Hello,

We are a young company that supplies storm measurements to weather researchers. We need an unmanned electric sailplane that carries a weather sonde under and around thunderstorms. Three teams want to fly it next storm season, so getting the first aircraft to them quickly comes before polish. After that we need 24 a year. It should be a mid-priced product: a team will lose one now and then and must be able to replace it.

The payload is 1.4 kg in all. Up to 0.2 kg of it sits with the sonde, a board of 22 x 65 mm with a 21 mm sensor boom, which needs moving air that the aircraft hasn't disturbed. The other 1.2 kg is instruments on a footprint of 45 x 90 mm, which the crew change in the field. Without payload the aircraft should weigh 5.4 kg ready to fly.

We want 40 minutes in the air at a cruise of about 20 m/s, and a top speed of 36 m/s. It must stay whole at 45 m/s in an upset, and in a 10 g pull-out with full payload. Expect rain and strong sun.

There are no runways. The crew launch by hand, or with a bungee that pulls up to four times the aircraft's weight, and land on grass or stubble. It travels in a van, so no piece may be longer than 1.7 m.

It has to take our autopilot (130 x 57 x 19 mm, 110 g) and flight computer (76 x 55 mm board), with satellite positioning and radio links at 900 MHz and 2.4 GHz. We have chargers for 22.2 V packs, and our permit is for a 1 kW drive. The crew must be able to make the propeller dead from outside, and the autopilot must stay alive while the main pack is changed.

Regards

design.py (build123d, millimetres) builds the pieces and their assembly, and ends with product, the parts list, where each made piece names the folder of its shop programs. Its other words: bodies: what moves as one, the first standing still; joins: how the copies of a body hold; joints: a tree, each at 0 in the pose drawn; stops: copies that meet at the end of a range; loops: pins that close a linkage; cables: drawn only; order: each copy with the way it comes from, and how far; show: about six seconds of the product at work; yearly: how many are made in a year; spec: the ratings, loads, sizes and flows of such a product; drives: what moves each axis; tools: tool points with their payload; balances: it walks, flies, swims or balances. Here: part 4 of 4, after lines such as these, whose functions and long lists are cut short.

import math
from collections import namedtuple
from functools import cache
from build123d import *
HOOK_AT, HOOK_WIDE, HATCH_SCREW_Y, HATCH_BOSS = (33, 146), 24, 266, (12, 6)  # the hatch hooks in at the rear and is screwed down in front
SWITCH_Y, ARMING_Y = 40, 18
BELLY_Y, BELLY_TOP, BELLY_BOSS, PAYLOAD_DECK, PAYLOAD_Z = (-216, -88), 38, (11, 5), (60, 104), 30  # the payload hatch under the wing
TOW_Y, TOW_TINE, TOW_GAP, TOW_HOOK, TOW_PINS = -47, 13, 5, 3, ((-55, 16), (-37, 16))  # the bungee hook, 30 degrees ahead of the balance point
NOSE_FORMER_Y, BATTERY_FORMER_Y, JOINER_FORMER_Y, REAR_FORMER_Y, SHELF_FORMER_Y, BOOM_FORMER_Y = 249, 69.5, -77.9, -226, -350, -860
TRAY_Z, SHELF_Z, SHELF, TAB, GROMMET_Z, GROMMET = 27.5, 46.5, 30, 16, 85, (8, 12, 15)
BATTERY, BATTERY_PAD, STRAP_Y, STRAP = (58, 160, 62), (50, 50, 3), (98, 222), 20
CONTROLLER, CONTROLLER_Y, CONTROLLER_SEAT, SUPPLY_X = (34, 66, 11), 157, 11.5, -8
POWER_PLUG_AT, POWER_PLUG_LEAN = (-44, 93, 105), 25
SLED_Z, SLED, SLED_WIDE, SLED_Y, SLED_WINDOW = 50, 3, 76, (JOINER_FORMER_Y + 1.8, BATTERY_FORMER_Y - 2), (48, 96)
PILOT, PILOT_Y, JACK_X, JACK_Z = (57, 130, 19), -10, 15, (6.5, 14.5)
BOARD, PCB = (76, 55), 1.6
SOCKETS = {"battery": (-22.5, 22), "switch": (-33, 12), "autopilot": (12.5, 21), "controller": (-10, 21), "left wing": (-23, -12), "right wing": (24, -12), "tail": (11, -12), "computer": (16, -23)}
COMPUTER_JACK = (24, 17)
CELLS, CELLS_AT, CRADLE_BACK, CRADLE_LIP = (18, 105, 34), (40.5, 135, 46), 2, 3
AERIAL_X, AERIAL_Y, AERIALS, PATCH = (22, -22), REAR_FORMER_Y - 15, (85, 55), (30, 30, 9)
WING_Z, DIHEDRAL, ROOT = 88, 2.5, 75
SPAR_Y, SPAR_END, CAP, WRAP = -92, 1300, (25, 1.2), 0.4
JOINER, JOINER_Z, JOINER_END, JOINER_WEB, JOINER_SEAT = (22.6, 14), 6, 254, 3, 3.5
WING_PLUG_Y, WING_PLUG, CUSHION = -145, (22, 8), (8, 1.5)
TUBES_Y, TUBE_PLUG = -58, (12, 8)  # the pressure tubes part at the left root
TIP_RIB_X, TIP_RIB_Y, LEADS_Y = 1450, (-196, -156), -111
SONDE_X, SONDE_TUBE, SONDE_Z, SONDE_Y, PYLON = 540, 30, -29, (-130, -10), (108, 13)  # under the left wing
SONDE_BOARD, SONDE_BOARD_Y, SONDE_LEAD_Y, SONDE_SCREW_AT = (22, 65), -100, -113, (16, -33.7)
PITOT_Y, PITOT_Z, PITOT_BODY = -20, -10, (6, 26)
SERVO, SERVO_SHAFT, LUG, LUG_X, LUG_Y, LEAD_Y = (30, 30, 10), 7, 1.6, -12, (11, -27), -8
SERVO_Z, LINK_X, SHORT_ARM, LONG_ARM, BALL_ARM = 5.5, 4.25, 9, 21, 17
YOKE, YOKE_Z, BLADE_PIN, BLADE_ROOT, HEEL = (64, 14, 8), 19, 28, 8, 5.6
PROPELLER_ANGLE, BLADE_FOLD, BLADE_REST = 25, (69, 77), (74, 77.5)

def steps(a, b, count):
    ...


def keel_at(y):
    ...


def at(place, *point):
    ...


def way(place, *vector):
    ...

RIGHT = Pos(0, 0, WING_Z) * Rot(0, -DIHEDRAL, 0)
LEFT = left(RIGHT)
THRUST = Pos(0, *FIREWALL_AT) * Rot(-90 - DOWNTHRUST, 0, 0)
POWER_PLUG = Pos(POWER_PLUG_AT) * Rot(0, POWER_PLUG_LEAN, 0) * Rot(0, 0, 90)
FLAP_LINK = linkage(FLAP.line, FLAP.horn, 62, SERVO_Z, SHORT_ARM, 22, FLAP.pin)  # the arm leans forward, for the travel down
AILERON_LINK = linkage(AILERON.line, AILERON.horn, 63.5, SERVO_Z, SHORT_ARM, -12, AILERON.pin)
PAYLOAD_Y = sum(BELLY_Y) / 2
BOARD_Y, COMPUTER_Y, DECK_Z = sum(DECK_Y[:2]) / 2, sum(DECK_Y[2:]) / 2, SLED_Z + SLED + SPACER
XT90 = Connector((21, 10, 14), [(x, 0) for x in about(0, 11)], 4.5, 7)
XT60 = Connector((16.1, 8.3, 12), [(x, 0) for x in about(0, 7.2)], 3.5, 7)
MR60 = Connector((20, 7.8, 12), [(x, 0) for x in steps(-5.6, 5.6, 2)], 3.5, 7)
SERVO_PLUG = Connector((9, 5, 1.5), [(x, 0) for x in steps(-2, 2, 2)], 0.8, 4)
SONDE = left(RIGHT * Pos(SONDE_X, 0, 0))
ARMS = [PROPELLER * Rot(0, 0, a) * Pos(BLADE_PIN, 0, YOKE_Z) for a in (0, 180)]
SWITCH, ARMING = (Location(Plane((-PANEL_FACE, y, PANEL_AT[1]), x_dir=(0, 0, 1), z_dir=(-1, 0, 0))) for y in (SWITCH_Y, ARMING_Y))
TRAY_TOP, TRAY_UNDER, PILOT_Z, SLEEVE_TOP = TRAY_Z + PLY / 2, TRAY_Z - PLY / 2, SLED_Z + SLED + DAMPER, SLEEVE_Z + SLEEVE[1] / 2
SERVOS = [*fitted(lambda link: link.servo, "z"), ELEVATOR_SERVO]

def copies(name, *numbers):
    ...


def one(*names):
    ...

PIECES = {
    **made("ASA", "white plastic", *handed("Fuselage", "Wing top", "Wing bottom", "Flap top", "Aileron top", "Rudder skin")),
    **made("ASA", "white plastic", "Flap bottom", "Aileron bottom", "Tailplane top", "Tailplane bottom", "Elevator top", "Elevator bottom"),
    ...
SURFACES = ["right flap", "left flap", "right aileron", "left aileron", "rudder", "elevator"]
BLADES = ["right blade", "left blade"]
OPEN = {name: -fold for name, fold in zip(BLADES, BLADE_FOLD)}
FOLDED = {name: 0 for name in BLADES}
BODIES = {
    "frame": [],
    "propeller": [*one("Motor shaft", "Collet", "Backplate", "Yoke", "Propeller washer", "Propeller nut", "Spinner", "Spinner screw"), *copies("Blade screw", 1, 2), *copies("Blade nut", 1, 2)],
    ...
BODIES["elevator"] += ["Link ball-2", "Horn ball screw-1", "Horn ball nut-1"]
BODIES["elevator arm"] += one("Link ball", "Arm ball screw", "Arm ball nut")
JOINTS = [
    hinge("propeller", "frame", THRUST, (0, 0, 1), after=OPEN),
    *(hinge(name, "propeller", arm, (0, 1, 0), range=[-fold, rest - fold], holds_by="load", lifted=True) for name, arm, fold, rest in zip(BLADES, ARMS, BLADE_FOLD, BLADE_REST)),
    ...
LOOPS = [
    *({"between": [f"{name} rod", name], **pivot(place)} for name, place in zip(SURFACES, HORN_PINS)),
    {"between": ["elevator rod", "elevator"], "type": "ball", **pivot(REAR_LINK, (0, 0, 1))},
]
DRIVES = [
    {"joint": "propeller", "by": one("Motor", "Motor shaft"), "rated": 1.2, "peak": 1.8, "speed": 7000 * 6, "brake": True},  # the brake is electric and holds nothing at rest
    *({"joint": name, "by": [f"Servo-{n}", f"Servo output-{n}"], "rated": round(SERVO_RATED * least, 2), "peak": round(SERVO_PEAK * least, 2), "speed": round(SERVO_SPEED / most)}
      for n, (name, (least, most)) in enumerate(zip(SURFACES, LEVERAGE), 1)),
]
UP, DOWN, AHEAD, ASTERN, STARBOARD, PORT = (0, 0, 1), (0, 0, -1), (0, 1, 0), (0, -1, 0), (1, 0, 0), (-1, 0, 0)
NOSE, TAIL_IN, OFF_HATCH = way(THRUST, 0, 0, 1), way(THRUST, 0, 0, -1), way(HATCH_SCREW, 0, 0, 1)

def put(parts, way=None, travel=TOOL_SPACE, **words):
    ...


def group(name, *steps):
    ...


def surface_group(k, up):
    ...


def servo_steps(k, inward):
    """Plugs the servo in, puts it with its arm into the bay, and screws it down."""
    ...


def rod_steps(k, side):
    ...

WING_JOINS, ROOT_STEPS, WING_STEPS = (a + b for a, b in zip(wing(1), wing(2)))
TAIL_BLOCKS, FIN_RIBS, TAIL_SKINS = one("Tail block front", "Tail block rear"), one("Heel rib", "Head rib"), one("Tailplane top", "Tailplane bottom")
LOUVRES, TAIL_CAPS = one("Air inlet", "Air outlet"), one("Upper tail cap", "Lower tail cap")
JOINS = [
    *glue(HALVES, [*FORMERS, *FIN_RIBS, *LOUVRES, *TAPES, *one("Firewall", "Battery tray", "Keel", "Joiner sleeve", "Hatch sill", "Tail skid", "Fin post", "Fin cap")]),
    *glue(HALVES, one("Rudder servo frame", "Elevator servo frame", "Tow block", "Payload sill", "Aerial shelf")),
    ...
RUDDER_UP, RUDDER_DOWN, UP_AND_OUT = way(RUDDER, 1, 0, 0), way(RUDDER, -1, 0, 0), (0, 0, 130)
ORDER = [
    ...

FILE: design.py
    group(
        "rudder",
        put("Rudder post-1"), put("Rudder horn-1", PORT), put("Rudder skin right-1", STARBOARD), put("Rudder skin left-1", PORT),
        put("Rudder pin-1", RUDDER_DOWN), put("Rudder pin-2", RUDDER_UP), put("Heel rib-1", RUDDER_DOWN), put("Head rib-1", RUDDER_UP),
    ),
    put("@rudder", PORT),
    group("left half", put("Fuselage left-1"), put(one("Fin cloth left", "Switch panel", "Rudder servo frame"), STARBOARD, 70), put(one("Avionics switch", "Arming socket"), PORT)),
    put("@left half", PORT, 70),
    put("Insert M4-5", OFF_HATCH, 20), put("Tail skid-1", DOWN), put("Hatch gasket-1", UP, 100),
    put("Plug holder-1", path=[(25, 0, 0), UP_AND_OUT]), put("Power socket-1", way(POWER_PLUG, 0, 0, 1), 80), put(copies("Insert M4", 6, 7), DOWN),
    put("Wing joiner-1", path=[(0, 0, 1), way(LEFT, 2 * JOINER_END, 0, 0)]),  # it is the jig for the fairings; afterwards it is rocked in and out through their lands
    *ROOT_STEPS,
    put("Satellite aerial-1", path=[(0, -45, 0), (0, 0, -130)]),
    *(step for n, whip in enumerate(one("Command aerial", "Network aerial"), 1)
      for step in (group(f"whip {n}", put(whip), put(f"Aerial nut-{n}", DOWN, 10)), put(f"@whip {n}", path=[(0, 70, 0), (0, 0, -140)]))),
    *servo_steps(4, PORT), put("Rudder servo cover-1", PORT), *rod_steps(4, PORT),
    *servo_steps(5, STARBOARD), put("Elevator servo cover-1", STARBOARD),
    group(
        "tailplane",
        put("Tailplane top-1"), put(TAIL_CAPS[0], DOWN), put(one("Tailplane spar", "Tailplane web"), DOWN), put(TAIL_CAPS[1], DOWN), put(TAIL_BLOCKS, DOWN),
        put("Tailplane bottom-1", DOWN), surface_group(5, DOWN), put("@elevator", ASTERN),
        group("elevator rod", put("Elevator rod-1"), put(one("Link ball", "Link eye"), AHEAD, 10), put(["Link ball-2", "Link eye-2"], ASTERN, 10)),
        put("@elevator rod", PORT), put("Horn ball screw-1", PORT), put("Horn ball nut-1", STARBOARD),
    ),
    put("@tailplane", UP), put(copies("Tail screw", 1, 2), UP), put("Arm ball screw-1", DOWN, 12), put("Arm ball nut-1", UP, 5),
    put(one("Motor", "Motor shaft"), path=[tuple(Vector(TAIL_IN) * 100), UP_AND_OUT]),
    put(copies("Motor screw", 1, 2, 3, 4), NOSE),
    group("controller", put("Motor controller-1"), put("Supply plug-1", ASTERN, 10)),

    put("@controller", UP, 160), put("Phase plug-1", path=[(0, 7.5, 0), (0, 0, 160)]), put("Controller strap-1", in_place="threaded"), put("Tray lid-1", UP, 140),
    group("baffle", put("Baffle-1"), put("Battery pad-1", ASTERN, 10)),
    put("@baffle", path=[(0, -28, 0), (-1.5, 0, 8), (0, -70, 0), (1.5, 0, 0), UP_AND_OUT]),
    *(put(f"Baffle screw-{n}", path=[(0, -14, 0), (inward, 0, 0), UP_AND_OUT]) for n, inward in ((1, -25), (2, 25))),
    group(
        "avionics",
        put("Avionics sled-1"), put([*copies("Damper", 1, 2, 3, 4), *copies("Spacer", *range(1, 9))], UP), put([*copies("Damper screw", 1, 2, 3, 4), *copies("Deck screw", *range(1, 9))], DOWN),
        put("Autopilot-1", UP), put(copies("Autopilot screw", 1, 2, 3, 4), UP),
        put(one("Interface board", "Flight computer"), UP), put(copies("Deck screw", *range(9, 17)), UP),
    ),
    put("@avionics", turn={"at": (0, JOINER_FORMER_Y, SLED_Z + SLED / 2), "axis": STARBOARD, "angle": 1.5}, path=[(0, 7, 0), (0, 0, 3.5), (0, 128, 0), UP_AND_OUT]),
    put(copies("Sled screw", 1, 2), UP, 110),
    group("payload", put("Payload hatch-1"), put(copies("Payload strap", 1, 2), in_place="threaded")),
    put("@payload", DOWN), put(copies("Payload screw", 1, 2), DOWN),
    *WING_STEPS,
    put("Collet-1", NOSE), put("Backplate-1", NOSE),
    group(
        "hub",
        put("Yoke-1"),
        *(put(f"{name}-{n}", way(arm, *side)) for n, arm in enumerate(ARMS, 1) for name, side in (("Blade", (1, 0, 0)), ("Blade screw", (0, 1, 0)), ("Blade nut", (0, -1, 0)))),
    ),
    put("@hub", NOSE, 220),
    *(put(part, NOSE) for part in one("Propeller washer", "Propeller nut", "Spinner", "Spinner screw")),
    put("Avionics battery-1", path=[(-30, 0, 0), UP_AND_OUT]), put("Avionics strap-1", in_place="threaded"),
    put("Drive battery-1", UP, 130), put(copies("Battery strap", 1, 2), in_place="threaded"), put("Power plug-1", way(POWER_PLUG, 0, 0, 1), 80),
    put("Hatch-1", turn={"at": (0, *HOOK_AT), "axis": STARBOARD, "angle": 1.3}, path=[(0, 14, 0), UP_AND_OUT]), put("Hatch screw-1", OFF_HATCH),
    put("Arming plug-1", PORT),
]

# Cables


def cable(d, colour, *points):
    """A cable on the frame, which runs smoothly through the points; (point, direction) sets its way there."""
    places = [Vector(p[0] if len(p) == 2 else p) for p in points]
    through = []
    for k, (given, p) in enumerate(zip(points, places)):
        heading = Vector(given[1]) if len(given) == 2 else sum(((b - a).normalized() for a, b in zip(places[max(k - 1, 0) : k + 1], places[max(k - 1, 0) + 1 : k + 2])), Vector())
        through.append(["frame", [round(c, 2) for c in p], [round(c, 3) for c in heading.normalized()]])
    return {"d": d, "finish": f"{colour} rubber", "through": through}


def servo_lead(across, *points):
    """Three cores side by side: minus, plus and pulse."""
    moved = lambda p, by: (moved(p[0], by), p[1]) if len(p) == 2 else tuple(Vector(p) + Vector(across) * by)
    return [cable(CORE, colour, *(moved(p, k * CORE) for p in points)) for k, colour in ((-1, "brown"), (0, "red"), (1, "orange"))]


def in_wing(side, *points):
    """Points of the right wing's plan, carried to that side (1 or -1)."""
    flip = lambda v: (side * v[0], v[1], v[2])
    return [(flip(at(RIGHT, *p[0])), flip(way(RIGHT, *p[1]))) if len(p) == 2 else flip(at(RIGHT, *p)) for p in points]


def from_board(name, lift, x=0, y=0):
    """A lead rises straight out of its connector."""
    return [((SOCKETS[name][0] + x, BOARD_Y + SOCKETS[name][1] + y, DECK_Z + PCB + z), UP) for z in (0, lift)]


def to_board(name, lift, **offset):
    return [(point, DOWN) for point, _ in from_board(name, lift, **offset)[::-1]]


def lead_end(servo):
    return [(at(servo, -SERVO[0] - ahead, LEAD_Y, 0), way(servo, 1, 0, 0)) for ahead in (12, SERVO_PLUG.size[2])]


def slack(xs, ys):
    """Waves in a lead, which let its servo be lifted out of the bay."""
    return [((x, ys[k % 2], SERVO_Z), STARBOARD) for k, x in enumerate(xs)]


def wing_leads(side):
    plug = lambda y: [((x, WING_PLUG_Y + y, JOINER_Z), STARBOARD) for x in (ROOT + 10, ROOT + 45)]
    past_flap = lambda y, *xs: [((x, LEADS_Y + y, JOINER_Z), STARBOARD) for x in xs]
    flap_end, aileron_end = lead_end(FLAP_LINK.servo), lead_end(AILERON_LINK.servo)
    root = in_wing(side, ((56, WING_PLUG_Y, JOINER_Z), STARBOARD), ((ROOT - 10, WING_PLUG_Y, JOINER_Z), STARBOARD))
    leads = [
        cable(4, "black", *from_board("right wing" if side > 0 else "left wing", 16), ((side * 30, -4, 119), ASTERN), ((side * 34, -112, 116), ASTERN), *root),
        *servo_lead(AHEAD, *in_wing(side, *plug(-6), *slack(steps(190, 330, 5), (-153.5, -137)), *flap_end)),
        *servo_lead(AHEAD, *in_wing(side, *plug(0), *past_flap(-2.2, 215, 640), *slack(steps(700, 890, 5), (-136, -111)), *aileron_end)),
    ]
    sonde = *(((SONDE_X, SONDE_LEAD_Y + 3, z), DOWN) for z in (-5, -18)), ((SONDE_X, SONDE_BOARD_Y, SONDE_Z), AHEAD)
    return leads if side > 0 else [*leads, cable(3.5, "grey", *in_wing(side, *plug(4.5), *past_flap(2.2, 195, SONDE_X - 11), *sonde))]


def from_jack(side, z, x):
    """A line leaves the autopilot's front face, and turns round the spacer to run aft along the wall."""
    return ((side * JACK_X, JACK_Y, PILOT_Z + z), AHEAD), ((side * (JACK_X + 10), JACK_Y + 10, PILOT_Z + z), (side, 0, 0)), ((side * (x - 10), JACK_Y + 10, PILOT_Z + z), (side, 0, 0)), ((side * x, JACK_Y, PILOT_Z + z), ASTERN)


def to_whip(x, z):
    """Along the wall of the payload bay, and through the rear former to the stud of a whip."""
    side = math.copysign(1, x)
    return ((side * 42, JOINER_FORMER_Y, z), ASTERN), ((side * 48, -140, 62), ASTERN), ((side * 42, -196, 52), (-side * 0.3, -1, -0.2)), ((x, AERIAL_Y + 12, 32), ASTERN), ((x, AERIAL_Y + 7, 32), ASTERN), ((x, AERIAL_Y, SHELF_Z - 7.5), UP)


def pressure_tubes(z, k):
    """From the autopilot to the coupling at the left root, and from there to the probe."""
    y = TUBES_Y + k * 2
    span = lambda *xs: (((x, y, JOINER_Z), STARBOARD) for x in xs)
    x = SONDE_X + k * 1.7
    pod = ((x - 9, y, JOINER_Z), STARBOARD), ((x, y, -2), DOWN), *(((x, v, PITOT_Z), AHEAD) for v in (y + 8.5, PITOT_Y - PITOT_BODY[1]))
    wall = ((-43, 0, PILOT_Z + z), ASTERN), ((-43, y + 12, 93 + k * 2), (0, -1, 0.2))
    return [cable(3, "clear", *from_jack(-1, z, 43), *wall, *in_wing(-1, *span(56, ROOT - 10))), cable(3, "clear", *in_wing(-1, *span(ROOT + 10), *pod))]


def tail_lead(x, *fin):
    boom = ((20 + x, -5, 124), ASTERN), ((26 + x, -110, 126), ASTERN), ((33 + x, REAR_FORMER_Y, 112), ASTERN), (18 + x, SHELF_FORMER_Y, 80), ((x, BOOM_FORMER_Y, GROMMET_Z), ASTERN)
    return servo_lead(STARBOARD, *from_board("tail", 18, x), *boom, *fin)


def phase_lead(x):
    front = CONTROLLER_Y + CONTROLLER[1] / 2 + MR60.size[2]
    return cable(POWER_LEAD, "blue", ((x, front, CONTROLLER_Z), AHEAD), ((x, NOSE_FORMER_Y + 3, 19.5), AHEAD), (at(THRUST, x, math.sqrt(18**2 - x**2), -55), UP))


def to_controller(x, plug=0):
    return ((x, BATTERY_FORMER_Y, CONTROLLER_Z), AHEAD), ((x, CONTROLLER_Y - CONTROLLER[1] / 2 - plug, CONTROLLER_Z), AHEAD)


POWER_LEAD, CORE = 5.5, 1.3  # 6 mm2 and 0.35 mm2 of copper
CONTROLLER_Z, JACK_Y, BATTERY_TOP = CONTROLLER_SEAT + CONTROLLER[2] / 2, PILOT_Y + PILOT[1] / 2 - 2, TRAY_TOP + BATTERY[2]
INTO_PLUG, (RED_PIN, BLACK_PIN) = way(POWER_PLUG, 0, 0, -1), (x for x, _ in XT90.pins)
ARMING_CUPS = [at(ARMING, x, 0, -XT60.size[2]) for x, _ in XT60.pins]


def from_socket(pin, z):
    """From the power socket down the left wall, and aft through the battery former."""
    y = POWER_PLUG_AT[1] + pin
    return (at(POWER_PLUG, pin, 0, -XT90.size[2]), INTO_PLUG), ((-51.5, y, 80), DOWN), ((-46, y, z + 18), (0.15, 0, -1)), ((-43.7, BATTERY_FORMER_Y, z), ASTERN)


# Drive rail: 22.2 V, 10 A in cruise, 50 A for the minute of a climb. Drive battery, XT90 pair, arming plug with its 60 A fuse in the plus lead, XT60 plug,
#   controller (80 A), MR60 plug, three phase leads, motor. The arming plug is the stop: with it out the motor is dead.
#   The controller brakes by shorting the phases, and cuts on loss of its pulse. Its lead also brings the pack's volts and amps to the autopilot.
#   Cooling air comes in at the cheeks and passes the motor. Most leaves under it; a quarter runs on under the tray, past the controller, and out behind it.
# Avionics rail: 7.4 V, 12.4 A peak. Avionics battery, XT30 (15 A), and a transistor on the interface board that the rocker switch turns on. Four fused branches:
#   left wing, right wing and tail, 5 A each: two servos (0.6 A each under the highest air load, 1.9 A stalled) with their own drivers and potentiometers,
#   straight from the battery, by contacts of 5 A or more; their pulses come from the autopilot through the board.
#   Autopilot, 2 A: it takes 0.5 A through its loom, and reads this rail itself.
# Logic rail: 5 V, 0.5 A, from the regulator on the board, behind a fuse of 1 A. Flight computer by its lead, sonde by the left wing plug.
# Sensors: satellite patch and 900 MHz whip by coax to the autopilot, 2.4 GHz whip to the computer, pitot and static by two tubes.
#   The autopilot's lines are pushed on under the hatch once the sled is home; the computer's coax has a loop for the sled's travel.
# The plugs on the board, the autopilot, the computer and the sonde belong to their leads, and aren't drawn
CABLES = [
    *(cable(POWER_LEAD, colour, ((-5, POWER_PLUG_AT[1] + pin, BATTERY_TOP), UP), ((-5, POWER_PLUG_AT[1] + pin, 110), UP), ((-23, POWER_PLUG_AT[1] + pin, 128), PORT), (at(POWER_PLUG, pin, 0, XT90.size[2]), INTO_PLUG))
      for colour, pin in (("red", RED_PIN), ("black", BLACK_PIN))),
    cable(POWER_LEAD, "red", *from_socket(RED_PIN, 38.2), ((-26, 52, 37.6), STARBOARD), ((-14, 52, 37.6), STARBOARD), ((3, 35, 37.6), ASTERN), ((-14, ARMING_Y, 37.6), PORT), (ARMING_CUPS[1], PORT)),
    cable(POWER_LEAD, "red", (ARMING_CUPS[0], STARBOARD), ((-22, ARMING_Y, ARMING_CUPS[0][2]), STARBOARD), ((SUPPLY_X + 3.6, 36, 27), (0, 1, -0.3)), *to_controller(SUPPLY_X + 3.6, XT60.size[2])),
    cable(POWER_LEAD, "black", *from_socket(BLACK_PIN, 32.6), ((-27.5, 52, 25), (1, 0, -0.3)), *to_controller(SUPPLY_X - 3.6, XT60.size[2])),
    *(phase_lead(x) for x, _ in MR60.pins),
    cable(2, "orange", *from_board("controller", 14), ((2, 58, 112), STARBOARD), ((38, 58, 112), STARBOARD), ((50, 58, 98), DOWN), ((48, 58, 48), (-0.2, 0, -1)), (26, 56, 24), *to_controller(10)),
    cable(4, "red", ((CELLS_AT[0], 92, CELLS_AT[2] + CELLS[2]), UP), ((38, 90, 104), (-0.3, -0.1, 1)), ((4, 72, 136), (-1, -0.6, 0)), *to_board("battery", 22)),
    *(cable(1.5, "red", (at(SWITCH, z, 0, -17), STARBOARD), ((-18, SWITCH_Y + 7, 42 + z / 2), (0, 1, 0.5)), ((-27, 56.3, 45 + z / 3), PORT), ((-43, 56.3, 45 + z / 3), PORT), ((-50 + z / 4, 54, 56), UP),
            ((-50, BOARD_Y + SOCKETS["switch"][1] + z / 3, DECK_Z + PCB + 12), UP), *to_board("switch", 12, y=z / 3)) for z in (-3.6, 3.6)),
    cable(4, "grey", ((0, JACK_Y - 2, PILOT_Z + 11), AHEAD), ((0, JACK_Y + 6, PILOT_Z + 11), AHEAD), ((1, 72, 85), UP), ((4, 74, 108), UP), ((8, 62, 122), (0.35, -1, 0)), *to_board("autopilot", 16)),
    cable(3.5, "grey", *from_board("computer", 10), ((7, -1.5, DECK_Z + PCB + 22), (-1.2, -1, 0)), *(((-2, COMPUTER_Y + 21, DECK_Z + PCB + z), DOWN) for z in (10, 7))),
    *wing_leads(1),
    *wing_leads(-1),
    *tail_lead(-2, (-1, -970, 135), *lead_end(SERVOS[4])),
    *tail_lead(2, (1, -935, 190), (0, -965, 265), *lead_end(SERVOS[5])),
    cable(2, "black", *from_jack(1, JACK_Z[1], 43), ((43, -100, 77), ASTERN), ((30, -126, 92), (-0.6, 0, 1)), ((10, -120, SLEEVE_TOP + 4), (-0.3, 1, 0)), ((10, SPAR_Y - 2 - PATCH[1] / 2, SLEEVE_TOP + 4), AHEAD)),
    cable(2, "black", *from_jack(1, JACK_Z[0], 43), *to_whip(AERIAL_X[0], 70)),
    cable(2, "black", ((COMPUTER_JACK[0], COMPUTER_Y + COMPUTER_JACK[1], DECK_Z + PCB + 8), UP), ((35, -5, 107), (1, 0.6, 0)), ((45, 15, 104), AHEAD), ((45, 50, 100), AHEAD), ((46, 63, 90), DOWN), ((48, 50, 82), ASTERN),
          ((46, -50, 82), ASTERN), ((30, -68, 84), PORT), ((-30, -68, 84), PORT), *to_whip(AERIAL_X[1], 76)),
    *pressure_tubes(JACK_Z[1], 1),
    *pressure_tubes(JACK_Z[0], -1),
]


def controls(flaps, roll, pitch, yaw):
    return dict(zip(SURFACES, (flaps, flaps, -20 * roll if roll > 0 else -12 * roll, 12 * roll if roll > 0 else 20 * roll, yaw, pitch)))


# A pull-out at 10 g and 7.2 kg, the mass with the full payload, with the lift of each wing at its centre of pressure (217 N m in the joiner). Top speed is 36 m/s, and 45 is never exceeded;
# the bungee's pull of four times that weight; the payload at 10 g; the thrust of the climb; the motor's peak torque
LOADS = [
    *({"on": f"Upper cap {side}-1", "newtons": 353, "way": UP, "at": at(frame, sign * 690, SPAR_Y, 12)} for side, frame, sign in (("right", RIGHT, 1), ("left", LEFT, -1))),
    {"on": "Tow hook-1", "newtons": 285, "way": (0, 1, -0.2), "at": (0, TOW_Y, keel_at(TOW_Y) - TOW_GAP / 2)},
    {"on": "Payload hatch-1", "newtons": 120, "way": DOWN, "at": (0, PAYLOAD_Y, PAYLOAD_Z)},
    {"on": "Yoke-1", "newtons": 45, "way": NOSE, "at": at(THRUST, 0, 0, YOKE_Z)},
    {"joint": "propeller", "newton_metres": 1.8},
]

product = {
    "name": "Unmanned aircraft",
    "yearly": 24,
    "pieces": PIECES,
    "bodies": BODIES,
    "joins": JOINS,
    "joints": JOINTS,
    "stops": [{"joint": name, "at": -fold, "between": [f"Blade-{n}", "Yoke-1"]} for n, (name, fold) in enumerate(zip(BLADES, BLADE_FOLD), 1)],
    "loops": LOOPS,
    "drives": DRIVES,
    "tools": [{"on": "Sonde pod-1", "at": at(SONDE, 0, sum(SONDE_Y) / 2, SONDE_Z), "payload_kg": 0.2}, {"on": "Payload hatch-1", "at": (0, PAYLOAD_Y, PAYLOAD_Z), "payload_kg": 1.2}],
    "balances": True,
    "cables": CABLES,
    "order": ORDER,
    "show": [
        {"move": OPEN, "seconds": 0.6},
        {"move": {"propeller": 1080, **controls(8, 0, -18, 0)}, "seconds": 1.2, "steady": True},
        {"move": {"propeller": 2160, **controls(0, 1, -6, 24)}, "seconds": 1.2, "steady": True},
        {"move": {"propeller": 3240, **controls(0, -1, 18, -24)}, "seconds": 1.2, "steady": True},
        {"move": {**FOLDED, **controls(0, 0, 0, 0)}, "seconds": 0.7},
        {"move": controls(60, 0, -12, 0), "seconds": 1.1},
    ],
    "spec": {"size": [3200, None, None], "grams": 5400, "volts": 22.2, "watts": 1000, "loads": LOADS},
}
